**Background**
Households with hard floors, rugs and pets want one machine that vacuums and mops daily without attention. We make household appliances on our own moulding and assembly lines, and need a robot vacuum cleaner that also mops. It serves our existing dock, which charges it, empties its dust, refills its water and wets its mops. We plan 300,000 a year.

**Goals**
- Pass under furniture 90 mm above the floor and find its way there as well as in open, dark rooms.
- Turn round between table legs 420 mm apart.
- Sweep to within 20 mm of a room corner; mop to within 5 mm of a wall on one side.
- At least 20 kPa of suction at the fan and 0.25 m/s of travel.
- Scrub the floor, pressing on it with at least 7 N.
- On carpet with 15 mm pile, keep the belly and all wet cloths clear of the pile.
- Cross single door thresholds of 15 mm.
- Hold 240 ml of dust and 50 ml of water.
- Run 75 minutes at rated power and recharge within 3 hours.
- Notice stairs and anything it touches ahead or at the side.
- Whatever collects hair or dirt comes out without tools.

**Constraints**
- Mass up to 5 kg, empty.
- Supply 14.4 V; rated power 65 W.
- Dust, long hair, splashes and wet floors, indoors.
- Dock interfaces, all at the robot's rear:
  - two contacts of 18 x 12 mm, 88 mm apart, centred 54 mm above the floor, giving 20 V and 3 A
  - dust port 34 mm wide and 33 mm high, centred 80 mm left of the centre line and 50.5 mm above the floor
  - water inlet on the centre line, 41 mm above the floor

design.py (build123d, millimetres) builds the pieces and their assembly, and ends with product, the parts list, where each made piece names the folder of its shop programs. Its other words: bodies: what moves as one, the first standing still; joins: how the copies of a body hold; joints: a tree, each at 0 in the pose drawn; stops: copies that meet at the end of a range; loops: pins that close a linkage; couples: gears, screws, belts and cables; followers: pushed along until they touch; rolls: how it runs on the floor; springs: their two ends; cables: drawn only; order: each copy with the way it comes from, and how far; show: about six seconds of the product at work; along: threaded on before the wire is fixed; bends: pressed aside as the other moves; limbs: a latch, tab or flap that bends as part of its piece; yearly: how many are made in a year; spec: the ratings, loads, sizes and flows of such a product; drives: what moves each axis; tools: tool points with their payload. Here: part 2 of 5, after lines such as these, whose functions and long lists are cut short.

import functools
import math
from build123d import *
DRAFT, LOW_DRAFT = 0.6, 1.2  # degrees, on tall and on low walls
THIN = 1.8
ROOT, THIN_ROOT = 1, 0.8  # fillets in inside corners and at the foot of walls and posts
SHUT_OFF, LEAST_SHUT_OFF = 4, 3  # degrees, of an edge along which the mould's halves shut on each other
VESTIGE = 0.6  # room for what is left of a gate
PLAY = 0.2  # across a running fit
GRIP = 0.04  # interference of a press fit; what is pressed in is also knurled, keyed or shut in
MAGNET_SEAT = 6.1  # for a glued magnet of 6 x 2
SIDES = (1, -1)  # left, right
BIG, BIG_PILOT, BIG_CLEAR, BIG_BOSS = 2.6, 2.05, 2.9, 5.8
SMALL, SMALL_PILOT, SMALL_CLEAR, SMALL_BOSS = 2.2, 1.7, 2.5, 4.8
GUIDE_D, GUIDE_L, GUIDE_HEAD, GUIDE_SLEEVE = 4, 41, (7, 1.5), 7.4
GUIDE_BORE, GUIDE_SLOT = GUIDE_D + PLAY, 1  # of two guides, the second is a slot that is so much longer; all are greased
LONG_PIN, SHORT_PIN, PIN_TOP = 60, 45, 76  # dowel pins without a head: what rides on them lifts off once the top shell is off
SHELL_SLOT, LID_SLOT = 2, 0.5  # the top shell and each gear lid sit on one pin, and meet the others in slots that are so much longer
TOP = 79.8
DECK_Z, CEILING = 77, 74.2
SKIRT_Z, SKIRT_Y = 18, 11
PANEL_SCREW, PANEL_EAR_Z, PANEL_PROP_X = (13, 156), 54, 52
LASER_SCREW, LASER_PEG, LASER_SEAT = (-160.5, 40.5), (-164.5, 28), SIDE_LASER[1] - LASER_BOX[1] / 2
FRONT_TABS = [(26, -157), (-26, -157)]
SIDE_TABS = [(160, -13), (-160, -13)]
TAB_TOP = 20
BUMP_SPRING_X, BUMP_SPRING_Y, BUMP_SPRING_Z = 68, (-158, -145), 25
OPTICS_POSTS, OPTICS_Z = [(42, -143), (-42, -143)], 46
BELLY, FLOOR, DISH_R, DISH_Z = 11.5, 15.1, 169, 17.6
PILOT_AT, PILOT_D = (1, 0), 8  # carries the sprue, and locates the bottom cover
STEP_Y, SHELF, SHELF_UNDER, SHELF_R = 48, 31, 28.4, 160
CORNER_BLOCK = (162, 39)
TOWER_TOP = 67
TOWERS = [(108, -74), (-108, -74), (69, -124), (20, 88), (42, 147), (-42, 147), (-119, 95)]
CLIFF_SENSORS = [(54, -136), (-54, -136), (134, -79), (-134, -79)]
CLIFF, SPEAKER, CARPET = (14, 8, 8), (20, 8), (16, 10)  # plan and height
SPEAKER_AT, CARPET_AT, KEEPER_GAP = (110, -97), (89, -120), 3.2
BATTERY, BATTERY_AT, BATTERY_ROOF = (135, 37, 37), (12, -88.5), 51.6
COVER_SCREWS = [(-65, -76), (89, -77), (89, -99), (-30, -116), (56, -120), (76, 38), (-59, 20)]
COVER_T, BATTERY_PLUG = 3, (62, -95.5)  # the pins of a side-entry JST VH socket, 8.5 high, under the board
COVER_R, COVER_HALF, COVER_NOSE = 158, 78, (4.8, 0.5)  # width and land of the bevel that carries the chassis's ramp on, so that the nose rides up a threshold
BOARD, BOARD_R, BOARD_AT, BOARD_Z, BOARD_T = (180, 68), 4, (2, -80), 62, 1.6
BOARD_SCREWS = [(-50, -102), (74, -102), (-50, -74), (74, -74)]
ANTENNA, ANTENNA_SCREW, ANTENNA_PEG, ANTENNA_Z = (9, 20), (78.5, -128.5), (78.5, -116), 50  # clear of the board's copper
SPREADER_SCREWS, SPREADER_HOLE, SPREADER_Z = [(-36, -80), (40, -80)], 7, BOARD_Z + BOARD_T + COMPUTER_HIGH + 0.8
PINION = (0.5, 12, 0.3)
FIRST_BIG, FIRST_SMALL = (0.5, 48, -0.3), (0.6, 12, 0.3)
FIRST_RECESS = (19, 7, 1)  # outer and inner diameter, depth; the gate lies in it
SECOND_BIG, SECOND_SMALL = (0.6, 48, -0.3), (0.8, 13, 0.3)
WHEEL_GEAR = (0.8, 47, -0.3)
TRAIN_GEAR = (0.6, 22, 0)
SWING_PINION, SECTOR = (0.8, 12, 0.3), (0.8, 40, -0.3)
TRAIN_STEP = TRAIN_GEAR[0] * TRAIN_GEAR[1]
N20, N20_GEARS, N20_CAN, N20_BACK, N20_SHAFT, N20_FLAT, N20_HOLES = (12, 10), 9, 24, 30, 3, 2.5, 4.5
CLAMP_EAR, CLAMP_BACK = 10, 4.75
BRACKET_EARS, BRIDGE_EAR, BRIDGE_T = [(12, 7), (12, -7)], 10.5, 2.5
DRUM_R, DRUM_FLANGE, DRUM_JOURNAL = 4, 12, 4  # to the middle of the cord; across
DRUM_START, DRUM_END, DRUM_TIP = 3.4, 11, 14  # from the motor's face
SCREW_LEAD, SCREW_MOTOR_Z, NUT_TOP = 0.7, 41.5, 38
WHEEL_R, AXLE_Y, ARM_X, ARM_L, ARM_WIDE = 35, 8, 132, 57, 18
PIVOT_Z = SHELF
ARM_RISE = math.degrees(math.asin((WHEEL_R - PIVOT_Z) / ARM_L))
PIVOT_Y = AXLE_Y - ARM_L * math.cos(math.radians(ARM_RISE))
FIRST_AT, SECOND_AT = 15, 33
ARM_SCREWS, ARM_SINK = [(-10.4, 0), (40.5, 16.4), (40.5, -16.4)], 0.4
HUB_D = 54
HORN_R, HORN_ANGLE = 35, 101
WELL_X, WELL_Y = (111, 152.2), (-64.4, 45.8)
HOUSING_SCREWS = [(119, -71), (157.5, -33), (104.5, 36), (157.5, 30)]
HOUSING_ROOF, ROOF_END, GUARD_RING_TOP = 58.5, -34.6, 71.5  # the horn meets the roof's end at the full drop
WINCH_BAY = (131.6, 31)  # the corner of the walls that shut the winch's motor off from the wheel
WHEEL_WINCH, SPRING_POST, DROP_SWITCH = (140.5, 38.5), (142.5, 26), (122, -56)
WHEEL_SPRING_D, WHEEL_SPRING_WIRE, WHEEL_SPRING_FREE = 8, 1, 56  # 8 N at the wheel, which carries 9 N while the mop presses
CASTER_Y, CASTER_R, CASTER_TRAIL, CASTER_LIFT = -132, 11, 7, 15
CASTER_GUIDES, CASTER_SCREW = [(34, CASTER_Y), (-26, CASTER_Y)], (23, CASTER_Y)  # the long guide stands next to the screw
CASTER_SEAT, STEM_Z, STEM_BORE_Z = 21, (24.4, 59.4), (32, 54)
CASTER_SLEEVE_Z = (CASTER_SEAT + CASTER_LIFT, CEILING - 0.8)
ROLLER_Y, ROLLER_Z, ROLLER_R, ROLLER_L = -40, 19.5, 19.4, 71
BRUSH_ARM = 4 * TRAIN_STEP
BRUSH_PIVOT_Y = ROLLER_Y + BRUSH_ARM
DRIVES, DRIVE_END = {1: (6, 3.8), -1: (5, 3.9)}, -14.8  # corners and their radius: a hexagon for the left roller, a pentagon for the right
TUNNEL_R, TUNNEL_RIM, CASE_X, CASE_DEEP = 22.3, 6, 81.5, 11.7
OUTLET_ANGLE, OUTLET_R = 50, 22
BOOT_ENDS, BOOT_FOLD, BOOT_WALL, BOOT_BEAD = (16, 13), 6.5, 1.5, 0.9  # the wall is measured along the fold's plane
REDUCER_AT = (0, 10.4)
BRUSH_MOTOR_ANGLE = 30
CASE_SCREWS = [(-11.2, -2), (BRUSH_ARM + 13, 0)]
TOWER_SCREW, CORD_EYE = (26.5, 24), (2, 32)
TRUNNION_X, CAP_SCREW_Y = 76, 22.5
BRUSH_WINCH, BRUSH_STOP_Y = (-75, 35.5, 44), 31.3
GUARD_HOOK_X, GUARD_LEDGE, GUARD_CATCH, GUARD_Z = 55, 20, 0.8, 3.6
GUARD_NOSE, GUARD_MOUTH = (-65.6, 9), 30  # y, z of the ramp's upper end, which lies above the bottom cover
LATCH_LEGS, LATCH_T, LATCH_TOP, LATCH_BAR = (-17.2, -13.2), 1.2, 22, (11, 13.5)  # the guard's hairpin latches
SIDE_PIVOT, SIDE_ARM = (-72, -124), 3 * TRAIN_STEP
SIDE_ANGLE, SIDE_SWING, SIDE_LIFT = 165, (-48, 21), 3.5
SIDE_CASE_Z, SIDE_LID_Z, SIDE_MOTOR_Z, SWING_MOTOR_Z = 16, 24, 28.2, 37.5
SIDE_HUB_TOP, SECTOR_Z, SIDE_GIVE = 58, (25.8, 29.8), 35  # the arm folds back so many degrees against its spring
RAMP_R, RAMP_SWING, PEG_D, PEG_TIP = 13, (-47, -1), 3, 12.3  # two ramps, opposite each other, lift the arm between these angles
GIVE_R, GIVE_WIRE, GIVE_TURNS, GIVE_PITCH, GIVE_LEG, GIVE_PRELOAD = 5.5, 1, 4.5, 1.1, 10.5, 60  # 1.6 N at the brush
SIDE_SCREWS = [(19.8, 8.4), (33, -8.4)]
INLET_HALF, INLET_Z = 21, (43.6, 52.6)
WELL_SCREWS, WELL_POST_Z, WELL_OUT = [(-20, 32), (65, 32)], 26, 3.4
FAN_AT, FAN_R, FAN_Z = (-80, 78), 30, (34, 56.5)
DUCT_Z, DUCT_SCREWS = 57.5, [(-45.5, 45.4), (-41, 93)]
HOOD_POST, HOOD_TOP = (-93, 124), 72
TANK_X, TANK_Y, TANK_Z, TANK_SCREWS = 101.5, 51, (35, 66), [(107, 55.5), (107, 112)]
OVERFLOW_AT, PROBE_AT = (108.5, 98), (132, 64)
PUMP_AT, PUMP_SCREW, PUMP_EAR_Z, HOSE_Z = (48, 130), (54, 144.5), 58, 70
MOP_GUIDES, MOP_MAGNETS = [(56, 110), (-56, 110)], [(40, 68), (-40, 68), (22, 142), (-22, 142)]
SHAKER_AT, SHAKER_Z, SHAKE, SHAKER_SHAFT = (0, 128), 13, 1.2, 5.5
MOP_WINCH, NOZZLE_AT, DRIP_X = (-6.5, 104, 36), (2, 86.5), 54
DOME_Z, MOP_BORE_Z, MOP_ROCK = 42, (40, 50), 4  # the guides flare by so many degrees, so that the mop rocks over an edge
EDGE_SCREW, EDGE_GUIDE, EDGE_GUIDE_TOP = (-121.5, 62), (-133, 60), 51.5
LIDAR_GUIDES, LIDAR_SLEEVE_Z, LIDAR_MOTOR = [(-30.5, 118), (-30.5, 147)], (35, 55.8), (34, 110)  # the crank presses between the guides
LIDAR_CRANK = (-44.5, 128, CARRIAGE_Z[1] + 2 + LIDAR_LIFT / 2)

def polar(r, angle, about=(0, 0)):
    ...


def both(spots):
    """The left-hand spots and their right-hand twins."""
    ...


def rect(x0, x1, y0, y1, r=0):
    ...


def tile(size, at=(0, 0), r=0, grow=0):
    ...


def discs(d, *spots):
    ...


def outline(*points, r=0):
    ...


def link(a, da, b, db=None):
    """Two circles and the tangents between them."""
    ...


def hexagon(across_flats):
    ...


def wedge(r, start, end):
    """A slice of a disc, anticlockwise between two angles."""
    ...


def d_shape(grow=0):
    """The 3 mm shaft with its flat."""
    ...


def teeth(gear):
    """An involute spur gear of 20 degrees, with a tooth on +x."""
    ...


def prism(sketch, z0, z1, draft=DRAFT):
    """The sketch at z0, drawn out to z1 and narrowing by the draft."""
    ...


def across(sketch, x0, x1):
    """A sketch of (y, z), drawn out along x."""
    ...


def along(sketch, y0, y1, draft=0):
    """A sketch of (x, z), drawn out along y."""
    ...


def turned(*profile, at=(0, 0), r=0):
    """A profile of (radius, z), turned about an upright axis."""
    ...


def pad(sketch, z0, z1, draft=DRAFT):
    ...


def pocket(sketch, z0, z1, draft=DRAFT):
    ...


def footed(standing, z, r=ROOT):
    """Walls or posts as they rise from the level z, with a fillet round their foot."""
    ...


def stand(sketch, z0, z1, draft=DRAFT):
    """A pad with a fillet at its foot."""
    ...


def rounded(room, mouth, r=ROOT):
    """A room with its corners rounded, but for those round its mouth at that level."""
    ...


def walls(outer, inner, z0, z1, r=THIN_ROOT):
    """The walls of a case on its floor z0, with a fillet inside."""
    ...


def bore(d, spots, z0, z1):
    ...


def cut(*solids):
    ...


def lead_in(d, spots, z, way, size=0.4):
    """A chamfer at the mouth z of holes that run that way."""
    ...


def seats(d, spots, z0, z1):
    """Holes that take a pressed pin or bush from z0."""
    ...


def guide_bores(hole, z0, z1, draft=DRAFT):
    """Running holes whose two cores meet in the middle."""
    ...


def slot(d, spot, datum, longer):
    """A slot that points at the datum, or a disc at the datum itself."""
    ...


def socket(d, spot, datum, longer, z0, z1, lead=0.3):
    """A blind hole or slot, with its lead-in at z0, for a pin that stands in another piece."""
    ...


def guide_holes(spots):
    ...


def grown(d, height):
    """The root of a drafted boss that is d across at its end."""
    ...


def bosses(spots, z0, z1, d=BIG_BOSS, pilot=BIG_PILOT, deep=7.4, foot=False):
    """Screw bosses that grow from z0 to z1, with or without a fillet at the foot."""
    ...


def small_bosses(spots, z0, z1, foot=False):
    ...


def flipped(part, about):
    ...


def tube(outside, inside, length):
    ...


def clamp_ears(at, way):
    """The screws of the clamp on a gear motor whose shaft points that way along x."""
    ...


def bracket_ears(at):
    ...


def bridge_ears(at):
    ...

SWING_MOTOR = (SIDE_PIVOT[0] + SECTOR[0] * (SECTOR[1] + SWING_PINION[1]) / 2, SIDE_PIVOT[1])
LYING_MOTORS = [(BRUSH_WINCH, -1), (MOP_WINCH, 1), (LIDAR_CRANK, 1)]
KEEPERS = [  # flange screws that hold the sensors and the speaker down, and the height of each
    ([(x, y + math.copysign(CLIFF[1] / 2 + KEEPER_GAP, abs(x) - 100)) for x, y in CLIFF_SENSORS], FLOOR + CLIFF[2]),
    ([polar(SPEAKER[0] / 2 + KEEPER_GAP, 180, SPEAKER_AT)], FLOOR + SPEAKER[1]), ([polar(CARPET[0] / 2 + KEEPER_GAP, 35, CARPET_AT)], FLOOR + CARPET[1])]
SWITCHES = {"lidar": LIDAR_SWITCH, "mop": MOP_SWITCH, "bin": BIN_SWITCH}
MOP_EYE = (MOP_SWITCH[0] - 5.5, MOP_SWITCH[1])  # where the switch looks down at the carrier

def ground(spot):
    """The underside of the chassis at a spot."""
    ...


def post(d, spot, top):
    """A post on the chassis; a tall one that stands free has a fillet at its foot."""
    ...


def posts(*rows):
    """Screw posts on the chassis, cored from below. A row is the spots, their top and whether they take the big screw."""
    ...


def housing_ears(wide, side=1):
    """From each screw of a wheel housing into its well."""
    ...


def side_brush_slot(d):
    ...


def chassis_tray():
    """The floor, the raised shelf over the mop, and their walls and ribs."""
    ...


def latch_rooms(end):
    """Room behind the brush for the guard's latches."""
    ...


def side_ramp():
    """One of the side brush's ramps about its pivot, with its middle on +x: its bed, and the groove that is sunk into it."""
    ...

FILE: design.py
def make_chassis():
    with BuildPart() as p:
        add(chassis_tray())

        # caster and side brush
        add([prism(discs(44, (0, CASTER_Y)), FLOOR, 16), prism(discs(8, *CASTER_GUIDES), FLOOR, CASTER_SEAT), prism(discs(8, SIDE_PIVOT), FLOOR, SIDE_LID_Z)])
        out = SIDE_ANGLE + SIDE_SWING[1]
        swung = link(polar(22, out + 6, SIDE_PIVOT), 16, polar(SIDE_ARM, out + 2, SIDE_PIVOT), 26) + discs(9, polar(22, out + 23, SIDE_PIVOT))  # the gear case and its screw boss, swung out
        cut(prism(discs(39.4, (0, CASTER_Y)), 16, BELLY), prism(side_brush_slot(34.4) + swung, DISH_Z, BELLY, 0))
        seats(GUIDE_D, CASTER_GUIDES, CASTER_SEAT, PIN_TOP - LONG_PIN)
        seats(GUIDE_D, [SIDE_PIVOT], SIDE_LID_Z, PIN_TOP - LONG_PIN)
        beds, groove = side_ramp()
        for side in SIDES:
            place = Pos(*SIDE_PIVOT) * Rot(0, 0, SIDE_ANGLE + side * 90 + sum(RAMP_SWING) / 2)
            add([bed.moved(place) for bed in beds])
            cut(groove.moved(place))
        home = SIDE_ANGLE + SIDE_SWING[0]
        pad(discs(4.4, polar(11.9, home - 90, polar(24, home, SIDE_PIVOT))), FLOOR, SIDE_LID_Z + 2)  # the arm's inner stop

        # seats for the bumper and its springs
        pad(discs(12, *FRONT_TABS) + [rect(x - 5.8, x + 5.8, y - 5, y + 5, r=2) for x, y in SIDE_TABS], BELLY + 2, SKIRT_Z - 0.1)
        springs = both([(BUMP_SPRING_X, BUMP_SPRING_Y[1])])
        pad(Sketch() + [rect(x - 5, x + 5, y - 3, y + THIN) for x, y in springs], BELLY, BUMP_SPRING_Z + 4)
        cut(*(prism(rect(x - 3.3, x + 3.3, y - 8, y), BUMP_SPRING_Z + 4, BUMP_SPRING_Z - 3) for x, y in springs), *(prism(rect(x - 3.2, x + 3.2, y - 1.4, y + 0.2), BELLY, BUMP_SPRING_Z - 4.8) for x, y in springs))

        # sensors
        add([prism(tile(CLIFF, spot, grow=1.6), BELLY, 19) for spot in CLIFF_SENSORS] + [prism(discs(SPEAKER[0] + 3.4, SPEAKER_AT) + discs(CARPET[0] + 3.4, CARPET_AT), FLOOR, 18.5)])
        cut(*(prism(tile(CLIFF, spot, grow=PLAY / 2), 19, FLOOR, 0) for spot in CLIFF_SENSORS), *(prism(tile(CLIFF, spot, grow=-1), FLOOR, BELLY, 0) for spot in CLIFF_SENSORS))
        pocket(discs(SPEAKER[0] + PLAY, SPEAKER_AT) + discs(CARPET[0] + PLAY, CARPET_AT), 18.5, FLOOR, 0)
        pocket(discs(3, SPEAKER_AT, *(polar(5.5, 60 * k, SPEAKER_AT) for k in range(6))) + discs(13, CARPET_AT), FLOOR, BELLY, 0)

        # beds for the lying gear motors
        for at, way in LYING_MOTORS:
            x, bed = at[0] - way * CLAMP_BACK, at[2] - N20[1] / 2
            if bed > SHELF:
                stand(rect(x - 1.1, x + 1.1, at[1] - CLAMP_EAR + 1, at[1] + CLAMP_EAR - 1) + rect(x + way * 3, x - way * 16, at[1] - 1.1, at[1] + 1.1), SHELF if at[1] > STEP_Y else FLOOR, bed)

        # outer bearings of two winch drums, of which the brush's is also its upper stop; a stop that keeps the swing pinion on its shaft
        for ((x, y, z), way), front in zip(LYING_MOTORS, (BRUSH_STOP_Y, MOP_WINCH[1] - 4.2)):
            near, low = x + way * (DRUM_END + 0.5), SHELF if y > STEP_Y else FLOOR
            pad(rect(near, x + way * (DRUM_TIP + 0.3), front, y + 4.4) + rect(near + way, x + way * (DRUM_TIP + 2), y - 1.2, y + 1.2), low, z + 2, 0.5)
            half = (DRUM_JOURNAL + PLAY) / 2
            cut(across(discs(2 * half, (y, z)) + outline((y - half, z), (y + half, z), (y + half + 0.3, z + 2), (y - half - 0.3, z + 2)), near - way, x + way * (DRUM_TIP + 0.3)))
        stand(discs(3.4, SWING_MOTOR), FLOOR, SWING_MOTOR_Z - 12.1)

        # mop
        domes = discs(15, *MOP_GUIDES) + link(MOP_GUIDES[1], SMALL_BOSS, clamp_ears(LIDAR_CRANK, 1)[1])  # the right one is tied to the post beside it
        stand(domes, SHELF, DOME_Z + THIN)
        pad(discs(GUIDE_SLEEVE + 1.2, *MOP_GUIDES), DOME_Z, MOP_BORE_Z[1])
        stand(discs(GUIDE_SLEEVE + 0.4, EDGE_GUIDE), SHELF, EDGE_GUIDE_TOP)
        cut(prism(discs(11.8, *MOP_GUIDES) - discs(GUIDE_SLEEVE + 0.6, *MOP_GUIDES), SHELF_UNDER, DOME_Z), prism(discs(9, *MOP_GUIDES), SHELF_UNDER, MOP_BORE_Z[0], 0))
        guide_bores(guide_holes(MOP_GUIDES), *MOP_BORE_Z, MOP_ROCK)
        guide_bores(discs(GUIDE_D + PLAY / 2, EDGE_GUIDE), SHELF_UNDER, EDGE_GUIDE_TOP)
        drum = rect(MOP_WINCH[0] + 2, MOP_WINCH[0] + DRUM_END + 0.4, MOP_WINCH[1] - 6, MOP_WINCH[1] + 6.5)
        pocket(discs(29, SHAKER_AT) + discs(8, NOZZLE_AT) + discs(7.2, OVERFLOW_AT) + discs(5, MOP_EYE) + drum + discs(10.4, EDGE_SCREW) + edge_cup(0.8), SHELF_UNDER, SHELF)

        # lidar, fan and water
        add([prism(discs(GUIDE_SLEEVE + 0.8, *LIDAR_GUIDES), SHELF, LIDAR_SLEEVE_Z[0] - 0.3), prism(discs(51.6, FAN_AT) - discs(48.2, FAN_AT), SHELF, SHELF + 2), prism(discs(23.4, PUMP_AT), SHELF, 39)])
        seats(GUIDE_D, LIDAR_GUIDES, LIDAR_SLEEVE_Z[0] - 0.3, PIN_TOP - SHORT_PIN)
        pocket(discs(20 + PLAY, PUMP_AT), SHELF, 39, -DRAFT)

        # screw posts
        backs = discs(7.2, DUCT_SCREWS[0]) + discs(6.2, clamp_ears(BRUSH_WINCH, -1)[0])  # two posts stand in the step's wall, and draw downward behind it
        pad(backs & rect(-200, 200, STEP_Y - 2, 200), SHELF_UNDER, BELLY)
        posts((both(HOUSING_SCREWS), PIVOT_Z, True), (WELL_SCREWS, WELL_POST_Z, True), (FRONT_TABS + SIDE_TABS, TAB_TOP + 0.3, True), (OPTICS_POSTS, OPTICS_Z, True), (DUCT_SCREWS, DUCT_Z, True),
              *((spots, top - 0.1, True) for spots, top in KEEPERS), ([PUMP_SCREW], PUMP_EAR_Z, True), ([HOOD_POST], HOOD_TOP - THIN, True), (both([(TRUNNION_X, CAP_SCREW_Y)]), ROLLER_Z, False),
              *((clamp_ears(at, way), at[2], False) for at, way in LYING_MOTORS), (bracket_ears(SWING_MOTOR), SWING_MOTOR_Z - THIN, False),
              (bridge_ears(CASTER_SCREW) + bridge_ears(EDGE_SCREW), SCREW_MOTOR_Z - BRIDGE_T, True), (both([PANEL_SCREW]), PANEL_EAR_Z, True), ([ANTENNA_SCREW], ANTENNA_Z, False),
              *(([at[:2]], at[2], False) for at in SWITCHES.values()))
        small_bosses([LASER_SCREW], FLOOR, LASER_SEAT)
        for spot, seat in ((LASER_PEG, LASER_SEAT), (ANTENNA_PEG, ANTENNA_Z)):
            pad(discs(3.6, spot), FLOOR, seat, 0.5)
            pad(discs(1.9, spot), seat, seat + 1.5, 0)
        bosses(BOARD_SCREWS, BATTERY_ROOF, BOARD_Z, foot=True)
        bosses(SPREADER_SCREWS, BATTERY_ROOF, SPREADER_Z, deep=14, foot=True)
        pad(discs(BIG_BOSS, *TANK_SCREWS), SHELF_UNDER, 25.6)
        bosses(TANK_SCREWS, SHELF, TANK_Z[0])
        add([prism(discs(12, *COVER_SCREWS), FLOOR, 16), prism(discs(BIG_BOSS + 0.2, *COVER_SCREWS), 16, 22.6)])
        cut(prism(discs(8.6, *COVER_SCREWS), BELLY, 14, 0), prism(discs(BIG_PILOT, *COVER_SCREWS), 14, 21.4, 0))
        pad(discs(PILOT_D, PILOT_AT), BELLY, PEG_TIP - 2, 0)

        # screw towers for the top shell
        add([post(grown(9.6, TOWER_TOP - ground(spot)), spot, TOWER_TOP) for spot in TOWERS])
        pocket(side_brush_slot(34.4), FLOOR + ROOT, FLOOR, 0)  # one tower's foot ends at this slot
        cut(*(prism(discs(grown(6, TOWER_TOP - ground(spot)), spot), ground(spot), TOWER_TOP - 2) for spot in TOWERS), prism(discs(BIG_CLEAR, *TOWERS), TOWER_TOP, TOWER_TOP - 2, 0))
        cut(turned((160, BELLY), (DISH_R, DISH_Z - 1.4), (DISH_R + 9, DISH_Z - 1.4), (DISH_R + 9, BELLY - 1), (160, BELLY - 1)))
        corners = Sketch() + [rect(side * CORNER_BLOCK[0], side * WELL_X[1] + side, CORNER_BLOCK[1], STEP_Y - 1.6, r=1.5) for side in SIDES]  # blocks ahead of the mop
        add(prism(corners, DISH_Z, BELLY) & turned((159, BELLY), (DISH_R, BELLY), (DISH_R, DISH_Z - 1.2), (159, BELLY + 1)))
    return p.part


def make_bottom_cover():
    with BuildPart() as p:
        plate = (discs(2 * COVER_R) & rect(-COVER_HALF, 200, -200, -66.5)) + [rect(side * 97.5, side * (WELL_X[0] - 0.5), y, STEP_Y - 3) for side, y in ((1, -70), (-1, -60))] + rect(-100, 100, 30, STEP_Y - 3) + rect(-79, 79, -12.5, 32)
        windows = [discs(41, (0, CASTER_Y)), discs(17, SPEAKER_AT), discs(14, CARPET_AT), side_brush_slot(45), discs(2 * RAMP_R + 8, SIDE_PIVOT), latch_rooms(-3), *(tile(CLIFF, spot, r=2) for spot in CLIFF_SENSORS)]
        pad(plate - windows, BELLY, BELLY - COVER_T, 0)
        (wide, land), sole = COVER_NOSE, BELLY - COVER_T
        nose = turned((COVER_R - wide, sole), (COVER_R + wide, sole), (COVER_R + wide, sole + 2 * (COVER_T - land)))
        cut(nose & prism(rect(-200, COVER_HALF, -200, 0), BELLY, 0, -LEAST_SHUT_OFF))
        pad(discs(8.3, *COVER_SCREWS), BELLY, 14)
        pocket(discs(5.6, *COVER_SCREWS), BELLY - COVER_T, 12.4)
        bore(BIG_CLEAR, COVER_SCREWS, 12.4, 14)
        bore(PILOT_D + 2 * PLAY, [PILOT_AT], BELLY, PEG_TIP - 2 - VESTIGE)
    return p.part


def make_motor_clamp():
    with BuildPart() as p:
        half, top = N20[0] / 2 + 0.1, N20[1] / 2
        pad(rect(-4.5, 4.5, -CLAMP_EAR - 3, CLAMP_EAR + 3, r=2), 0, THIN)
        pad(rect(-4.4, 4.4, -half - 1.5, half + 1.5), THIN, top + 1.5)
        pocket(rect(-5, 5, -half, half), 0, top)
        pad(rect(-3.1, 3.1, -3.4, 3.4), top, top - 1.1)  # keys between the gearbox's plates
        bore(SMALL_CLEAR, [(0, CLAMP_EAR), (0, -CLAMP_EAR)], 0, THIN)
    return p.part


def motor_holes(z0, z1):
    """The face of a gear motor, with its width along y."""
    bore(4.2, [(0, 0)], z0, z1)
    bore(1.8, [(0, N20_HOLES), (0, -N20_HOLES)], z0, z1)


def make_motor_bracket():
    with BuildPart() as p:
        pad(outline((-6, -8), (15.5, -10.5), (15.5, 10.5), (-6, 8), r=2), -THIN, 0)
        pad(rect(6.2, 7.6, -7, 7) + rect(7, 14.5, -0.7, 0.7), 0, 3)
        motor_holes(-THIN, 0)
        bore(SMALL_CLEAR, BRACKET_EARS, -THIN, 0)
    return p.part


def make_screw_bracket():
    """Carries a lift screw's motor between two posts; the nut stops against its underside."""
    with BuildPart() as p:
        pad(tile((12, 2 * BRIDGE_EAR + 6), r=3), -BRIDGE_T, 0)
        pad(Sketch() + [rect(side * 2.8, side * 4.8, -2.2, 2.2) for side in SIDES], -BRIDGE_T, NUT_TOP - SCREW_MOTOR_Z, 0)
        motor_holes(-BRIDGE_T, 0)
        bore(3.5, [(0, N20_HOLES), (0, -N20_HOLES)], -BRIDGE_T, -THIN)
        bore(BIG_CLEAR, bridge_ears((0, 0)), -BRIDGE_T, 0)
    return p.part


def drum_bore():
    """What the drum's side core sweeps."""
    with BuildPart() as p:
        pad(d_shape(-GRIP / 2), DRUM_START, 10, 0)
        add(Solid.make_cone(N20_SHAFT / 2 + 0.3, N20_SHAFT / 2 - 0.2, 0.5, Plane.XY.offset(DRUM_START)))
        pad(discs(5), DRUM_START, DRUM_START - 2, 0)
    return p.part


def make_winch_drum(ports=True):
    core, rim, journal = DRUM_R - 0.4, DRUM_FLANGE / 2, DRUM_JOURNAL / 2
    with BuildPart() as p:
        add(turned((0, DRUM_START), (2.5, DRUM_START), (rim, DRUM_START + 0.1), (rim, DRUM_START + 0.9), (core, DRUM_START + 1.2), (core, DRUM_END - 1.3), (rim, DRUM_END - 1), (rim, DRUM_END - 0.1),
                   (journal, DRUM_END), (journal, DRUM_TIP - 0.5), (journal - 0.5, DRUM_TIP), (0, DRUM_TIP)))
        pocket(outline((core + 0.2, -0.4), (rim + 1, -0.5), (rim + 1, 0.5), (core + 0.2, 0.4)), DRUM_END - 2, DRUM_END + 1, 0)  # holds the cord's knot
        if ports:
            cut(drum_bore())
    return p.part


def make_winch_cap():
    """The outer bearing of a wheel's winch; the top shell shuts it in."""
    with BuildPart() as p:
        pad(discs(DRUM_FLANGE + 4), GUARD_RING_TOP, CEILING - 0.2, 0)
        pad(discs(DRUM_FLANGE + 0.8), GUARD_RING_TOP, HOUSING_ROOF + DRUM_END + 0.4, 0)
        pocket(discs(DRUM_FLANGE - 2) - discs(DRUM_JOURNAL + 3.2), CEILING - 0.2, GUARD_RING_TOP, 0)
        pocket(discs(DRUM_JOURNAL + PLAY), HOUSING_ROOF + DRUM_END, CEILING, 0)
        lead_in(DRUM_JOURNAL + PLAY, [(0, 0)], HOUSING_ROOF + DRUM_END + 0.4, 1, 0.3)
    return p.part


def make_guide_pin():
    with BuildPart() as p:
        r, head = GUIDE_D / 2, GUIDE_HEAD[0] / 2
        add(turned((0, -GUIDE_L), (r - 0.4, -GUIDE_L), (r, 0.7 - GUIDE_L), (r, 0), (head, 0), (head, GUIDE_HEAD[1] - 0.4), (head - 0.4, GUIDE_HEAD[1]), (0, GUIDE_HEAD[1])))
    return p.part


# ---------------------------------------------------------------- drive wheels
# The arm's own frame: x from the pivot to the axle, z outboard.

HORN = polar(HORN_R, HORN_ANGLE)


def arm_outline(by=0):
    return link((0, 0), 27.8 - 2 * by, (ARM_L, 0), 44.4 - 2 * by)


def arm_plate():
    return arm_outline() + link((0, 0), 22, HORN, 10)


def make_left_arm():
    with BuildPart() as p:
        plate = arm_plate() + discs(29.8)
        pad(plate, 0, 2, LOW_DRAFT)
        walls(arm_outline(0.1), arm_outline(2.2), 2, 16.2, ROOT)
        add(footed(prism(discs(29.6), 0, WELL_X[0] + 0.3 - ARM_X), 0) & prism(plate, 0, -24))  # sleeve round the motor
        pad(discs(28), WELL_X[0] + 0.3 - ARM_X, -24, 0)  # journal
        cut(rounded(prism(discs(25.2), -24, 0), -24, THIN_ROOT))
        small_bosses(ARM_SCREWS, 2, 16.2)
        for spot, d, top, pin in (((FIRST_AT, 0), 6, 2.8, 2), ((SECOND_AT, 0), 7, 6.4, 3), (HORN, 7, 6.3, 3)):
            pad(discs(d, spot), 2, top)
            seats(pin, [spot], top, 1)
        stand(discs(16.4, (ARM_L, 0)), 2, 10.3, LOW_DRAFT)
        pocket(discs(13, (ARM_L, 0)), 10.3, 6.7, LOW_DRAFT)
        seats(12, [(ARM_L, 0)], 6.7, 1.2)
        bore(8.4, [(ARM_L, 0)], 0, 1.2)
        bore(6.5, [(0, 0)], 0, 2)
        bore(2.2, [(0, 8.5), (0, -8.5)], 0, 2)
    return p.part


def make_right_arm():
    return flipped(make_left_arm(), Plane.XZ)


def make_left_arm_lid():
    with BuildPart() as p:
        pad(arm_plate(), 16.2, ARM_WIDE)
        pad(discs(13), ARM_WIDE, WELL_X[1] - ARM_X - 0.3)
        pad(discs(8), ARM_WIDE, 23.6, 0)  # journal
        pocket(discs(4.4), 16.2, 21.4)
        for spot, d, low, pin in (((FIRST_AT, 0), 5, 10.5, 2), ((SECOND_AT, 0), 6, 16, 3), (HORN, 7, 14.7, 3)):
            pad(slot(d, spot, (SECOND_AT, 0), LID_SLOT), 16.2, low)
            socket(pin + 0.05, spot, (SECOND_AT, 0), LID_SLOT, low, 17.1)
        bore(8, [(ARM_L, 0)], 16.2, ARM_WIDE)
        lead_in(8, [(ARM_L, 0)], 16.2, 1, 0.3)
        bore(SMALL_CLEAR, ARM_SCREWS, 16.2, ARM_WIDE)
        bore(4.5, ARM_SCREWS, ARM_WIDE, ARM_WIDE - ARM_SINK)  # keeps the heads off the well's wall
    return p.part


def make_right_arm_lid():
    return flipped(make_left_arm_lid(), Plane.XZ)


def pinion(shaft):
    with BuildPart() as p:
        pad(teeth(PINION), 0, 3.4, 0)
        seats(shaft, [(0, 0)], 0, 3.4)  # on the shaft's knurl
    return p.part


def make_wheel_pinion():
    return pinion(2)


def make_brush_pinion():
    return pinion(2.3)


def make_first_gear():
    with BuildPart() as p:
        pad(teeth(FIRST_BIG), 0, 3, 0)
        pad(teeth(FIRST_SMALL), 3, 7.3, 0)
        pocket(discs(FIRST_RECESS[0]) - discs(FIRST_RECESS[1]), 0, FIRST_RECESS[2])
        bore(2 + PLAY, [(0, 0)], 0, 7.3)
    return p.part


def make_second_gear():
    with BuildPart() as p:
        pad(teeth(SECOND_BIG), 0, 3.4, 0)
        pad(teeth(SECOND_SMALL), 3.4, 9.2, 0)
        pocket(discs(23) - discs(8), 0, 1.2)
        pocket(discs(3.1), 0, 9.2, 0)
    return p.part


def axle_flats(grow=0):
    return discs(7.6 + 2 * grow) & tile((5.8, 10), grow=grow)


def make_wheel_gear():
    with BuildPart() as p:
        pad(teeth(WHEEL_GEAR), 10.6, 15.6, 0)
        pocket(discs(30) - discs(10), 15.6, 13)
        pad(discs(7.8), 15.6, ARM_WIDE, 0)
        pad(discs(7.95), 10.6, -1.2)  # axle
        pad(axle_flats(), -1.2, -11)
        pocket(discs(4), ARM_WIDE, -2)
        bore(BIG_PILOT, [(0, 0)], -11, -3.6)
    return p.part


def hub_rim():
    return prism(discs(HUB_D), -19, -1.2)


def make_wheel_hub():
    with BuildPart() as p:
        add(hub_rim())
        pocket(discs(HUB_D - 6.4), -19, -4.4)
        pad(discs(12.6), -4.4, -13)
        pad(Sketch() + [tile((HUB_D - 3, 2.2)).rotate(Axis.Z, 60 * k) for k in range(3)], -4.4, -12)
        pocket(axle_flats(0.05), -1.2, -11)
        bore(BIG_CLEAR, [(0, 0)], -11, -13)
    return p.part


def make_tyre():
    with BuildPart() as p:
        add(turned((20, -19), (WHEEL_R - 1.2, -19), (WHEEL_R - 0.15, -17.8), (WHEEL_R, -10.1), (WHEEL_R - 0.15, -2.4), (WHEEL_R - 1.2, -1.2), (20, -1.2)))
        for side in (-19, -1.2):
            pocket(Sketch() + [rect(WHEEL_R - 3, WHEEL_R + 1, -2.5, 2.5).rotate(Axis.Z, 18 * k) for k in range(20)], -10.1, side, -1)  # gaps right across, into which a threshold's edge sinks
        cut(hub_rim())
    return p.part


def make_left_wheel_housing():
    low_roof, shell = 49.5, 2.5

    def room(x0, x1, grow):
        return prism(rect(x0, x1, WELL_Y[0] - grow, WELL_Y[1] + grow), PIVOT_Z, CEILING)

    def arch(grow):
        return across(discs(2 * (WHEEL_R + 1.6 + grow), (AXLE_Y, WHEEL_R)) + rect(-70, 50, 0, low_roof - shell + grow), 100, 140)

    with BuildPart() as p:
        add(room(WELL_X[0] - 3, 135, 2.6) & arch(shell))
        add(room(128.4, WELL_X[1] + 2.6, 2.6) & prism(rect(100, 160, -70, 50), PIVOT_Z, HOUSING_ROOF + THIN, 0))
        pad(housing_ears(7), PIVOT_Z, PIVOT_Z + 2)
        cut(rounded(room(WELL_X[0], ARM_X, 0) & arch(0), PIVOT_Z))
        cut(rounded(room(131.2, WELL_X[1], 0) & across(rect(-70, 50, 0, HOUSING_ROOF) + rect(-70, ROOF_END, 0, CEILING), 100, 160), PIVOT_Z))  # the arm and its horn
        x, y = WINCH_BAY
        bay = prism(rect(x - 0.4, WELL_X[1] + 1, y - 0.4, WELL_Y[1] + 1) - rect(x + THIN + 0.4, 160, y + THIN + 0.4, 50, r=THIN_ROOT), 68, PIVOT_Z)
        add([bay & prism(rect(100, 160, 0, 50), PIVOT_Z, HOUSING_ROOF + 1, 0), bay & room(WELL_X[0], ARM_X + 0.5, 1) & arch(1)])
        cut(across(discs(28 + PLAY, (PIVOT_Y, PIVOT_Z)), WELL_X[0] - 4, WELL_X[0] + 2), across(discs(8 + PLAY, (PIVOT_Y, PIVOT_Z)), WELL_X[1] - 2, WELL_X[1] + 4))
        pad(rect(135, 149, AXLE_Y - 1, AXLE_Y + 1), HOUSING_ROOF, WHEEL_R + 22.15)  # the arm's upper stop
        stand(discs(5.2, SPRING_POST), HOUSING_ROOF + THIN, CEILING - 0.3)  # the top shell shuts the spring's hook in
        bore(2.2, [SPRING_POST], HOUSING_ROOF, CEILING - 2)
        small_bosses([DROP_SWITCH], low_roof, 62, foot=True)
        pad(rect(WELL_X[1] + 0.2, WELL_X[1] + 1.8, 11, 30), HOUSING_ROOF + THIN, CEILING - 0.2)  # this and the tee prop the top shell
        stand(rect(112, 130, -36, -34) + rect(119, 121, -48, -35), low_roof, CEILING - 0.2)
        bore(BIG_CLEAR, HOUSING_SCREWS, PIVOT_Z, PIVOT_Z + 2)
        x, y = WHEEL_WINCH
        bore(4.2, [WHEEL_WINCH], HOUSING_ROOF, HOUSING_ROOF + THIN)
        bore(1.8, [(x - N20_HOLES, y), (x + N20_HOLES, y)], HOUSING_ROOF, HOUSING_ROOF + THIN)
        ring = discs(DRUM_FLANGE + 4.2, WHEEL_WINCH) - discs(DRUM_FLANGE + 0.6, WHEEL_WINCH)  # keeps slack cord between the drum's flanges
        pad(ring, HOUSING_ROOF + THIN, GUARD_RING_TOP, 0.5)
        seats(DRUM_FLANGE + 0.8, [WHEEL_WINCH], GUARD_RING_TOP, HOUSING_ROOF + DRUM_END + 0.2)
        pocket(rect(x - DRUM_R - 0.8, x - DRUM_R + 0.8, y - 10, y), HOUSING_ROOF + DRUM_START + 1.2, GUARD_RING_TOP, -DRAFT)
        pocket(rect(WELL_X[1] - 3.2, WELL_X[1] - 0.4, y - 2, y + 4), HOUSING_ROOF, HOUSING_ROOF + THIN, 0)  # for the winch's lead
    return p.part


def make_right_wheel_housing():
    return flipped(make_left_wheel_housing(), Plane.YZ)


def make_wheel_spring():
    return tube(WHEEL_SPRING_D, WHEEL_SPRING_D - 2 * WHEEL_SPRING_WIRE, wheel_spring_length())


def wheel_spring_length():
    return round(SPRING_POST[1] - 2.6 - polar(HORN_R, HORN_ANGLE + ARM_RISE)[0] - PIVOT_Y - 1.5, 1)

# ---------------------------------------------------------------- caster

def make_caster_carrier():
    stem, nut, (guide, steady) = (0, CASTER_Y), CASTER_SCREW, CASTER_GUIDES
    low, sleeve = NUT_TOP - 5.5, CASTER_SLEEVE_Z
    with BuildPart() as p:
        pad(link(stem, 8.4, nut, 11) + link(nut, 11, guide, 8.6), NUT_TOP, sleeve[0], 0)
        pad(link(stem, 8.2, nut, 10.8), sleeve[0], low)
        pocket(link((6.5, CASTER_Y), 4, (16, CASTER_Y), 5.4), low, sleeve[0])
        pad(link(steady, GUIDE_SLEEVE + 1.4, stem, 8), sleeve[0], NUT_TOP, 0)
        add(along(outline((0, NUT_TOP), (16, NUT_TOP), (15.8, NUT_TOP + 2), (3, STEM_BORE_Z[1] - 3), (0, STEM_BORE_Z[1] - 3)), CASTER_Y - 2, CASTER_Y + 2) & prism(rect(-1, 17, CASTER_Y - 1.3, CASTER_Y + 1.3), NUT_TOP, TOP))
        pad(discs(8.2, stem), NUT_TOP, STEM_BORE_Z[1])
        pad(discs(7, stem), low, STEM_BORE_Z[0], 0)
        pad(discs(GUIDE_SLEEVE + 0.8, guide), NUT_TOP, sleeve[1])
        pad(discs(GUIDE_SLEEVE + 1, steady), NUT_TOP, sleeve[0] + 6)
        pocket(guide_holes(CASTER_GUIDES), *sleeve, 0)  # both long bores are drilled
        lead_in(GUIDE_BORE, [guide], sleeve[0], 1)
        pocket(discs(GUIDE_BORE, stem), *STEM_BORE_Z, 0)
        lead_in(GUIDE_BORE, [stem], STEM_BORE_Z[0], 1)
        seats(5, [nut], NUT_TOP, NUT_TOP - 5)
        bore(4.4, [nut], low, NUT_TOP - 5)
    return p.part


def caster_axle_room():
    return across(discs(3 - GRIP, (CASTER_TRAIL, CASTER_R)), -30, 30)


def make_caster_fork(ports=True):
    with BuildPart() as p:
        runner = [(-13.9, 12.5), (-14, 9.8), (1, 2)]  # continues the nose's slope down to the wheel's rim
        cheeks = outline((CASTER_TRAIL - 3, 6.5), (CASTER_TRAIL + 4.5, 6.5), (14, 14), (13.8, 26), (-6.8, 26), (-7, 20), *runner)
        add(across(cheeks, -11, 11) & prism(rect(-10.4, 10.4, -15, 18), 1, 26))
        pocket(rect(-7.5, 7.5, -15, 20), 1, 23.4)
        pad(discs(8.4), 26, STEM_BORE_Z[0] - 0.6)
        pad(discs(6.2), STEM_BORE_Z[0] - 0.6, STEM_BORE_Z[0], 0)  # a small thrust face, so that it swivels easily
        seats(4, [(0, 0)], STEM_BORE_Z[0], STEM_Z[0])
        if ports:
            cut(caster_axle_room())
    return p.part


def make_caster_stem():
    """A grooved pin with a neck (DIN 1469). The O-ring in the neck keeps the caster in, and lets a hand pull it out."""
    (z0, z1), neck = STEM_Z, STEM_BORE_Z[1] + 0.1
    with BuildPart() as p:
        add(turned((0, z0), (1.6, z0), (2, z0 + 0.4), (2, neck), (1.25, neck), (1.25, neck + 1.4), (2, neck + 1.4), (2, z1 - 0.8), (1.2, z1), (0, z1)))
    return p.part


def make_stem_ring():
    with BuildPart() as p:
        Torus(1.75, 0.5)
    return p.part


def make_caster_wheel():
    with BuildPart() as p:
        add(turned((1.6, -7), (3.4, -7), (3.5, -1.2), (8, -1.2), (8.1, -6.5), (CASTER_R - 1.2, -6.5), (CASTER_R - 0.3, -4), (CASTER_R, 0), (CASTER_R - 0.3, 4), (CASTER_R - 1.2, 6.5), (8.1, 6.5), (8, 1.2), (3.5, 1.2), (3.4, 7), (1.6, 7)))
    return p.part


# ---------------------------------------------------------------- main brush
# A gear case's own frame: x from the pivot to the roller, z outboard.

ROLLER = (ROLLER_Y, ROLLER_Z)
OUTLET = Plane((0, *polar(OUTLET_R, OUTLET_ANGLE, ROLLER)), x_dir=(1, 0, 0), z_dir=(0, *polar(1, OUTLET_ANGLE)))
IDLERS = [(TRAIN_STEP * k, 0) for k in (1, 2, 3)]
BRUSH_MOTOR = polar(FIRST_AT, BRUSH_MOTOR_ANGLE, REDUCER_AT)
STUD_HEAD = (5.8, 1)
ROLLER_MAGNET_Z = DRIVE_END - STUD_HEAD[1] - 2
BRUSH_MOTOR_SCREWS = [(BRUSH_MOTOR[0] + side * 8, BRUSH_MOTOR[1]) for side in SIDES]


def under_ramp(up=0):
    """All that lies under the guard's nose, or under a face that far above it."""
    (y, z), foot = GUARD_NOSE, ROLLER_Y - GUARD_MOUTH / 2
    return across(outline((2 * y - foot, 2 * z - GUARD_Z + up), (2 * y - foot, -5), (2 * foot - y, -5), (2 * foot - y, 2 * GUARD_Z - z + up)), -100, 100)


def make_brush_deck():
    def arch(r):
        return (discs(2 * r, ROLLER) & rect(-80, 0, ROLLER_Z, 60)) + outline((ROLLER_Y - r - 0.15, TUNNEL_RIM), (ROLLER_Y + r + 0.15, TUNNEL_RIM), (ROLLER_Y + r, ROLLER_Z), (ROLLER_Y - r, ROLLER_Z))

    facet = polar(OUTLET_R, OUTLET_ANGLE, ROLLER)
    low, high = polar(12, OUTLET_ANGLE - 90, facet), polar(12, OUTLET_ANGLE + 90, facet)
    with BuildPart() as p:
        add(across(arch(TUNNEL_R), -90, 90) & prism(rect(-CASE_X - 0.05, CASE_X + 0.05, -80, 0), TUNNEL_RIM, 50, 0.5))
        add(across(outline((low[0] + 0.25, TUNNEL_RIM), low, high, (ROLLER_Y - 3, ROLLER_Z + TUNNEL_R - 1), (ROLLER_Y, TUNNEL_RIM)), -30, 30) & prism(rect(-26, 26, -80, 0), TUNNEL_RIM, 50))
        cut(across(outline(low, high, polar(3, OUTLET_ANGLE, high), polar(3, OUTLET_ANGLE, low)), -26.5, 26.5))  # the boot's seat
        bar = LATCH_LEGS[1] + LATCH_T + 0.1
        for side in SIDES:
            x, rear = side * GUARD_HOOK_X, ROLLER_Y + TUNNEL_R
            pad(rect(x - 5, x + 5, ROLLER_Y - TUNNEL_R - 1, ROLLER_Y), TUNNEL_RIM, GUARD_LEDGE)  # ledge for the guard's hook
            pad(rect(x - 5, x + 5, bar, bar + 2), *LATCH_BAR, 0)  # bar for its latch, on two brackets
            bracket = outline((rear - 1, TUNNEL_RIM), (rear + 0.4, TUNNEL_RIM), (bar, LATCH_BAR[0]), (bar + 2, LATCH_BAR[0]), (bar + 2, LATCH_BAR[1]), (rear - 1, ROLLER_Z))
            add([across(bracket, x + way * 4.3, x + way * 6.4) for way in SIDES])
        cut(under_ramp(TUNNEL_RIM - GUARD_Z - 0.8))
        cut(rounded(across(arch(TUNNEL_R - 2.2), -90, 90) & prism(rect(THIN - CASE_X, CASE_X - THIN, -80, 0), TUNNEL_RIM, 50, 0.5), TUNNEL_RIM))
        pocket(rect(-INLET_HALF, INLET_HALF, facet[0] - 6, facet[0] + 5), ROLLER_Z, 50)  # to the bin
        notch = (discs(20, ROLLER) & rect(-80, 0, ROLLER_Z, 60)) + outline((ROLLER_Y - 10.8, TUNNEL_RIM), (ROLLER_Y + 10.8, TUNNEL_RIM), (ROLLER_Y + 10, ROLLER_Z), (ROLLER_Y - 10, ROLLER_Z))
        cut(across(notch, -90, 90))  # for the bearing bosses
    return p.part


def case_outline(tower, by=0):
    plan = link((0, 0), 19.6 - 2 * by, (BRUSH_ARM, 0)) + discs(23 - 2 * by, (BRUSH_ARM, 0))
    return plan + link(REDUCER_AT, 29.6 - 2 * by, BRUSH_MOTOR, 27.6 - 2 * by) if tower else plan


def case_screws(tower):
    return CASE_SCREWS + [TOWER_SCREW] * tower


def brush_case(tower):
    with BuildPart() as p:
        plate = case_outline(tower) + discs(SMALL_BOSS + 0.6, *case_screws(tower))
        pad(plate + link(REDUCER_AT, 12, CORD_EYE, 6) if tower else plate, 0, THIN, LOW_DRAFT)
        walls(case_outline(tower, 0.1), case_outline(tower, THIN), THIN, CASE_DEEP)
        small_bosses(case_screws(tower), THIN, CASE_DEEP)
        pad(discs(10), 0, -8.5, 0)  # trunnion
        pad(discs(11), 0, TRUNNION_X + 2.3 - CASE_X)
        pad(discs(6, *IDLERS) + discs(9.4), THIN, 3.1)
        seats(2, IDLERS, 3.1, 0.9)
        seats(6, [(0, 0)], 3.1, -2.9)  # the keyed gear shuts the bush in
        bore(4.6, [(0, 0)], -2.9, -8.5)
        pad(discs(19.6, (BRUSH_ARM, 0)), 0, -3)
        pad(discs(19, (BRUSH_ARM, 0)), THIN, 3.1)
        seats(16, [(BRUSH_ARM, 0)], 3.1, -1.9)
        bore(13.6, [(BRUSH_ARM, 0)], -3, -1.9)
        if tower:
            pad(discs(5, REDUCER_AT), THIN, 3.9)
            seats(2, [REDUCER_AT], 3.9, 0.9)
            pad(discs(24, BRUSH_MOTOR), 0, -0.6)
            bore(10.1, [BRUSH_MOTOR], -0.6, THIN)
            bore(2.7, BRUSH_MOTOR_SCREWS, -0.6, THIN)
            bore(1.6, [CORD_EYE], 0, THIN)
    return p.part


def brush_case_lid(tower):
    with BuildPart() as p:
        pad(case_outline(tower) + discs(SMALL_BOSS + 0.6, *case_screws(tower)), CASE_DEEP, CASE_DEEP + 1.7)
        pins, datum = IDLERS + [REDUCER_AT] * tower, IDLERS[-1]
        pad(Sketch() + [slot(4.4, spot, datum, LID_SLOT) for spot in IDLERS + [(0, 0)] * (not tower)], CASE_DEEP, 8.2)
        pad(Sketch() + [slot(4.4, spot, datum, LID_SLOT) for spot in pins], CASE_DEEP + 1.7, 14.4)
        for spot in pins:
            socket(2.05, spot, datum, LID_SLOT, CASE_DEEP if spot == REDUCER_AT else 8.2, 13.1)  # blind, to shut the pins in
        pad(discs(19, (BRUSH_ARM, 0)), CASE_DEEP, 14.4)
        pad(discs(19.2, (BRUSH_ARM, 0)), CASE_DEEP, 8.4)
        seats(16, [(BRUSH_ARM, 0)], 8.4, 13.2)
        bore(12, [(BRUSH_ARM, 0)], 13.2, 13.5)  # clears the inner ring
        bore(SMALL_CLEAR, case_screws(tower), CASE_DEEP, CASE_DEEP + 1.7)
    return p.part


def make_right_brush_case():
    return brush_case(True)


def make_left_brush_case():
    return flipped(brush_case(False), Plane.XZ)


def make_right_brush_lid():
    return brush_case_lid(True)


def make_left_brush_lid():
    return flipped(brush_case_lid(False), Plane.XZ)


def make_idler_gear():
    with BuildPart() as p:
        pad(teeth(TRAIN_GEAR), 0, 4.7, 0)
        bore(2 + PLAY, [(0, 0)], 0, 4.7)
        lead_in(2 + PLAY, [(0, 0)], 0, 1, 0.3)
    return p.part


def make_keyed_gear():
    with BuildPart() as p:
        pad(teeth(TRAIN_GEAR), 0, 4.7, 0)
        pocket(d_shape(0.025), 0, 4.7, 0)
    return p.part


def roller_drive(side, grow=0):
    """The taper that drives a roller; the magnet draws the roller home on it."""
    corners, r = DRIVES[side]
    return outline(*(polar(r + grow, 360 * k / corners) for k in range(corners)))


def roller_spindle(side):
    with BuildPart() as p:
        pad(teeth(TRAIN_GEAR), 3.3, 8, 0)
        pad(discs(10), 3.1, 8.2, 0)
        pad(discs(8), -1.9, 13.1, 0)
        pad(discs(7.95), -1.9, -4.5, 0)
        pad(roller_drive(side), -4.5, DRIVE_END)
        pocket(discs(4.6), 13.1, -3)
        seats(2.5, [(0, 0)], DRIVE_END, -4.7)  # for the stud that the roller's magnet holds on to
    return p.part


def make_left_spindle():
    return roller_spindle(1)


def make_right_spindle():
    return roller_spindle(-1)


def roller_cone():
    return prism(discs(23.4), -4.5 - ROLLER_L, -4.5)


def roller_core(side):
    with BuildPart() as p:
        add(roller_cone())
        pocket(discs(18.6), -4.5 - ROLLER_L, -6.7)
        pad(discs(11), -6.7, ROLLER_MAGNET_Z - THIN)
        pocket(roller_drive(side, 0.03), -4.5, ROLLER_MAGNET_Z + 2)
        lead_in(2 * DRIVES[side][1], [(0, 0)], -4.5, -1, 0.3)
        bore(MAGNET_SEAT, [(0, 0)], ROLLER_MAGNET_Z + 2, ROLLER_MAGNET_Z)
    return p.part


def make_left_roller_core():
    return roller_core(1)


def make_right_roller_core():
    return roller_core(-1)


def make_left_roller():
    with BuildPart() as p:
        blades = discs(29) + [rect(10, ROLLER_R, -0.8, 0.8).rotate(Axis.Z, 72 * k) for k in range(5)]
        add(Solid.extrude_linear_with_rotation(blades.face().translate((0, 0, -4.5)), (0, 0, -4.5), (0, 0, -ROLLER_L), 70))
        cut(roller_cone())
    return p.part


def make_right_roller():
    return flipped(make_left_roller(), Plane.XZ)


def make_felt_seal():
    return tube(19, 7.3, 1.5)


CROSS_SHAFT_HALF, CROSS_SHAFT_FLAT = CASE_X + 8, CASE_X + 3.3


def make_cross_shaft():
    with BuildPart() as p:
        add(across(discs(N20_SHAFT), -CROSS_SHAFT_HALF, CROSS_SHAFT_HALF))
        for side in SIDES:
            pocket(rect(side * CROSS_SHAFT_FLAT, side * (CROSS_SHAFT_HALF + 1), -3, 3), N20_FLAT - N20_SHAFT / 2, 3, 0)
    return p.part


def make_pivot_cap():
    with BuildPart() as p:
        tail = CAP_SCREW_Y - BRUSH_PIVOT_Y
        pad(rect(-2, 2, -7.2, tail) + discs(SMALL_BOSS + 1, (0, tail)), 0, THIN)
        add(across(discs(14) & rect(-8, 8, 1, 8), -3, 3) & prism(rect(-2, 2, -8, 8), 0, 8))
        cut(across(discs(10 + PLAY), -3, 3))
        bore(SMALL_CLEAR, [(0, tail)], 0, THIN)
    return p.part


def make_brush_guard():
    """Hooks hold its front and two latches its rear; a finger presses each latch forward with 2.3 N to free it."""
    wall, tip, thick = ROLLER_Y - TUNNEL_R - 1, GUARD_LEDGE + 2.8, TUNNEL_RIM - GUARD_Z - 0.8
    (first, second), t, catch = LATCH_LEGS, LATCH_T, LATCH_BAR[1] + 0.1
    hook = [(wall - 0.25, 8), (wall - 1.7, 8), (wall - 1.4, tip), (wall - 0.2, tip), (wall + GUARD_CATCH, GUARD_LEDGE + 0.9), (wall + GUARD_CATCH, GUARD_LEDGE + 0.1), (wall - 0.1, GUARD_LEDGE + 0.1)]
    latch = [(first - 0.1, TUNNEL_RIM - 1), (first + t + 0.1, TUNNEL_RIM - 1), (first + t + 0.1, TUNNEL_RIM), (first + t + 0.25, LATCH_TOP - t), (second - 0.2, LATCH_TOP - t), (second, TUNNEL_RIM + 0.5), (second + t - 0.1, TUNNEL_RIM + 0.5), (second + t, catch),
             (second + t + GUARD_CATCH + 0.1, catch), (second + t + GUARD_CATCH + 0.1, catch + 0.6), (second + t - 0.05, catch + 3.5), (second + t - 0.2, LATCH_TOP), (first + 0.1, LATCH_TOP)]
    with BuildPart() as p:
        plan = rect(-CASE_X - 4, CASE_X + 4, GUARD_NOSE[0], first + t + 0.1, r=5)
        pad(plan, TUNNEL_RIM, GUARD_Z, 0)
        add(prism(plan, TUNNEL_RIM, 12, 0) & under_ramp(thick))
        for side in SIDES:
            x = side * GUARD_HOOK_X
            for section in (hook, latch):
                add(across(outline(*section), -90, 90) & prism(tile((8.4, 60), (x, ROLLER_Y)), GUARD_Z, tip + 1, LEAST_SHUT_OFF))
            pocket(rect(x - 4.1, x + 4.1, wall - 0.25, wall + GUARD_CATCH + 0.4), 12, 3, -DRAFT)  # for the hook's core
            for way in SIDES:  # pegs inside the deck's end walls
                pad(rect(side * (CASE_X - 3.5), side * (CASE_X - THIN - 0.2), ROLLER_Y + way * 12, ROLLER_Y + way * 18), TUNNEL_RIM - 1, 12)
        pocket(tile((2 * CASE_X - 7.2, GUARD_MOUTH), (0, ROLLER_Y), r=2), TUNNEL_RIM, GUARD_Z, 0)
        cut(under_ramp())
    return p.part


def make_guard_lip():
    with BuildPart() as p:
        pad(tile((150, 5), r=1), 0, 3, 0)
    return p.part


def boot_planes():
    """The boot's seats on the deck and on the well, and the plane of its fold midway."""
    well = Plane(SLOPE_FACE * frame((0, -2.8, 10), (1, 0, 0), (0, 1, 0)))
    return OUTLET, Plane((OUTLET.origin + well.origin) / 2, x_dir=(1, 0, 0), z_dir=OUTLET.z_dir + well.z_dir), well


def boot_body(wall=0):
    """The room in the boot, or all that lies within its outer face. Its own frame lies in the fold."""
    deck, fold, well = boot_planes()
    ring = lambda high, grow: tile((2 * INLET_HALF, high), r=2, grow=grow)
    with BuildPart() as p:
        for seat, high, way in zip((deck, well), BOOT_ENDS, SIDES):
            seat, thick = Plane(fold.location.inverse() * seat.location), way * BOOT_BEAD
            loft([seat.offset(thick) * ring(high, wall).face(), ring(sum(BOOT_ENDS) / 2, BOOT_FOLD + wall).face()], ruled=True)
            add(seat * prism(ring(high, wall), 0, thick, 0))
    return p.part


def make_air_boot():
    """A bellows with one fold, which closes to 3.7 when the brush is lifted."""
    with BuildPart() as p:
        add(boot_body(BOOT_WALL))
        cut(boot_body())
    return p.part


# ---------------------------------------------------------------- side brush
# The case's own frame: the pivot is the origin, x points to the brush.

SIDE_GEARS, SIDE_PIN_Z = [(TRAIN_STEP * k, 0) for k in (1, 2, 3)], SIDE_CASE_Z + 0.7
SIDE_DRIVE_END = 9.4
SIDE_MAGNET_Z = SIDE_DRIVE_END - STUD_HEAD[1] - 2


def side_outline(by=0):
    return link((0, 0), 19.4 - 2 * by, (SIDE_ARM, 0))


def make_side_case():
    with BuildPart() as p:
        pad(side_outline() + discs(SMALL_BOSS + 0.6, *SIDE_SCREWS), SIDE_CASE_Z, SIDE_CASE_Z + 1.6, LOW_DRAFT)
        walls(side_outline(0.1), side_outline(1.7), SIDE_CASE_Z + 1.6, SIDE_LID_Z)
        small_bosses(SIDE_SCREWS, SIDE_CASE_Z + 1.6, SIDE_LID_Z)
        pad(discs(5, *SIDE_GEARS[:2]), SIDE_CASE_Z + 1.6, 18)
        pad(discs(11, SIDE_GEARS[2]), 15, 18, 0)
        pegs, r = [(0, RAMP_R), (0, -RAMP_R)], PEG_D / 2
        pad(Sketch() + [link(peg, 4.6, (0, peg[1] * 0.5), 8) for peg in pegs] - side_outline(1), SIDE_CASE_Z, SIDE_CASE_Z + 2.6, 0)
        pad(discs(PEG_D, *pegs), SIDE_CASE_Z, PEG_TIP + r, 0)  # ride on the ramps
        add([Solid.make_sphere(r, Plane((*peg, PEG_TIP + r)), -90, 0) for peg in pegs])
        seats(2, [SIDE_GEARS[1]], 18, SIDE_PIN_Z)
        bore(8 + PLAY, [SIDE_GEARS[2]], 15, 18)
        bore(8.8, [(0, 0)], SIDE_CASE_Z, 18)
    return p.part


SECTOR_ANGLE = 180 / SECTOR[1] - SIDE_ANGLE
SIDE_MOUNT, GIVE_POST = (12.4, 16.4), 3.2
GIVE_POSTS = both([(GIVE_R + (GIVE_WIRE + GIVE_POST) / 2, 2.6 - GIVE_LEG)])  # the spring's legs lie against them, on the lid and on the sector
GIVE_Z = SECTOR_Z[1] + 0.9
GIVE_TOP = GIVE_Z + GIVE_TURNS * GIVE_PITCH


def make_side_lid():
    top = SIDE_LID_Z + 1.6
    with BuildPart() as p:
        pad(side_outline() + discs(SMALL_BOSS + 0.6, *SIDE_SCREWS), SIDE_LID_Z, top, 0)
        pad(discs(11), top, SECTOR_Z[0], 0)
        pad(discs(8.2), top, SIDE_HUB_TOP)
        pad(tile(SIDE_MOUNT, SIDE_GEARS[0], r=4), top, SIDE_MOTOR_Z, 0)
        pad(discs(GIVE_POST + 0.1, GIVE_POSTS[0]), top, GIVE_Z + 1.6)
        pocket(tile((9, 13.2), SIDE_GEARS[0], r=2.4), SIDE_LID_Z, SIDE_MOTOR_Z - THIN)
        pad(discs(11, SIDE_GEARS[2]) + discs(4.6, SIDE_GEARS[1]), SIDE_LID_Z, 23.1)
        pad(discs(4.6, SIDE_GEARS[1]), top, SIDE_PIN_Z + 11.4)
        pocket(discs(2.05, SIDE_GEARS[1]), 23, SIDE_PIN_Z + 10.2, 0)  # blind, to shut the pin in
        pocket(discs(8 + PLAY, SIDE_GEARS[2]), 23, top, 0)
        pocket(discs(GUIDE_BORE), SIDE_LID_Z, SIDE_HUB_TOP, 0)  # drilled
        lead_in(GUIDE_D + PLAY, [(0, 0)], SIDE_LID_Z, 1)
        bore(4.2, [SIDE_GEARS[0]], SIDE_LID_Z, SIDE_MOTOR_Z)
        bore(1.8, [(TRAIN_STEP, N20_HOLES), (TRAIN_STEP, -N20_HOLES)], SIDE_LID_Z, SIDE_MOTOR_Z)
        bore(SMALL_CLEAR, SIDE_SCREWS, SIDE_LID_Z, top)
    return p.part


def make_swing_sector():
    """Turns on the lid's hub. It pushes the arm in by the motor's mount, and out only through the spring."""
    step, (x, y) = 360 / SECTOR[1], GIVE_POSTS[0]
    stop = math.degrees(math.atan2(y, x) - math.asin(GIVE_POST / 2 / math.hypot(x, y))) - SIDE_GIVE
    with BuildPart() as p:
        rim = teeth(SECTOR).rotate(Axis.Z, SECTOR_ANGLE) & wedge(30, SECTOR_ANGLE - 4.5 * step, SECTOR_ANGLE + 6.5 * step)
        finger = wedge(17, 20, 90) & rect(0, 20, SIDE_MOUNT[1] / 2 + 0.02, 13)
        pad(rim + finger + wedge(13, 80, 360 + stop) + discs(13.2), *SECTOR_Z, 0)
        pad(discs(GIVE_POST + 0.1, GIVE_POSTS[1]), SECTOR_Z[1], GIVE_TOP + 1.4)
        pocket(discs(8.2 + PLAY), *SECTOR_Z, 0)
        lead_in(8.2 + PLAY, [(0, 0)], SECTOR_Z[0], 1, 0.3)
    return p.part


def make_swing_spring():
    with BuildLine() as wire:
        Line((GIVE_R, -GIVE_LEG, GIVE_Z), (GIVE_R, 0, GIVE_Z))
        coils = Helix(GIVE_PITCH, GIVE_TOP - GIVE_Z, GIVE_R, (0, 0, GIVE_Z))
        Line(coils @ 1, (-GIVE_R, -GIVE_LEG, GIVE_TOP))
    path = wire.wire()
    with BuildPart() as p:
        with BuildSketch(Plane(path @ 0, z_dir=path % 0)):
            Circle(GIVE_WIRE / 2)
        sweep(path=path)
    return p.part


def make_side_spindle():
    with BuildPart() as p:
        pad(teeth(TRAIN_GEAR), 18.2, 22.9, 0)
        pad(discs(8), 22.9, 25.6, 0)
        pad(discs(8.1), 18.2, 14.6, LOW_DRAFT)
        pad(hexagon(6.8), 14.6, SIDE_DRIVE_END, LOW_DRAFT)
        pocket(discs(4.6), 25.6, 19.2)
        seats(2.5, [(0, 0)], SIDE_DRIVE_END, 17.6)  # for the stud that the hub's magnet holds on to
    return p.part


def make_swing_pinion():
    with BuildPart() as p:
        pad(teeth(SWING_PINION), 3.6, 11.6, 0)
        pocket(d_shape(-GRIP / 2), 3.6, 10, 0)
        lead_in(N20_SHAFT, [(0, 0)], 3.6, 1, 0.3)
    return p.part
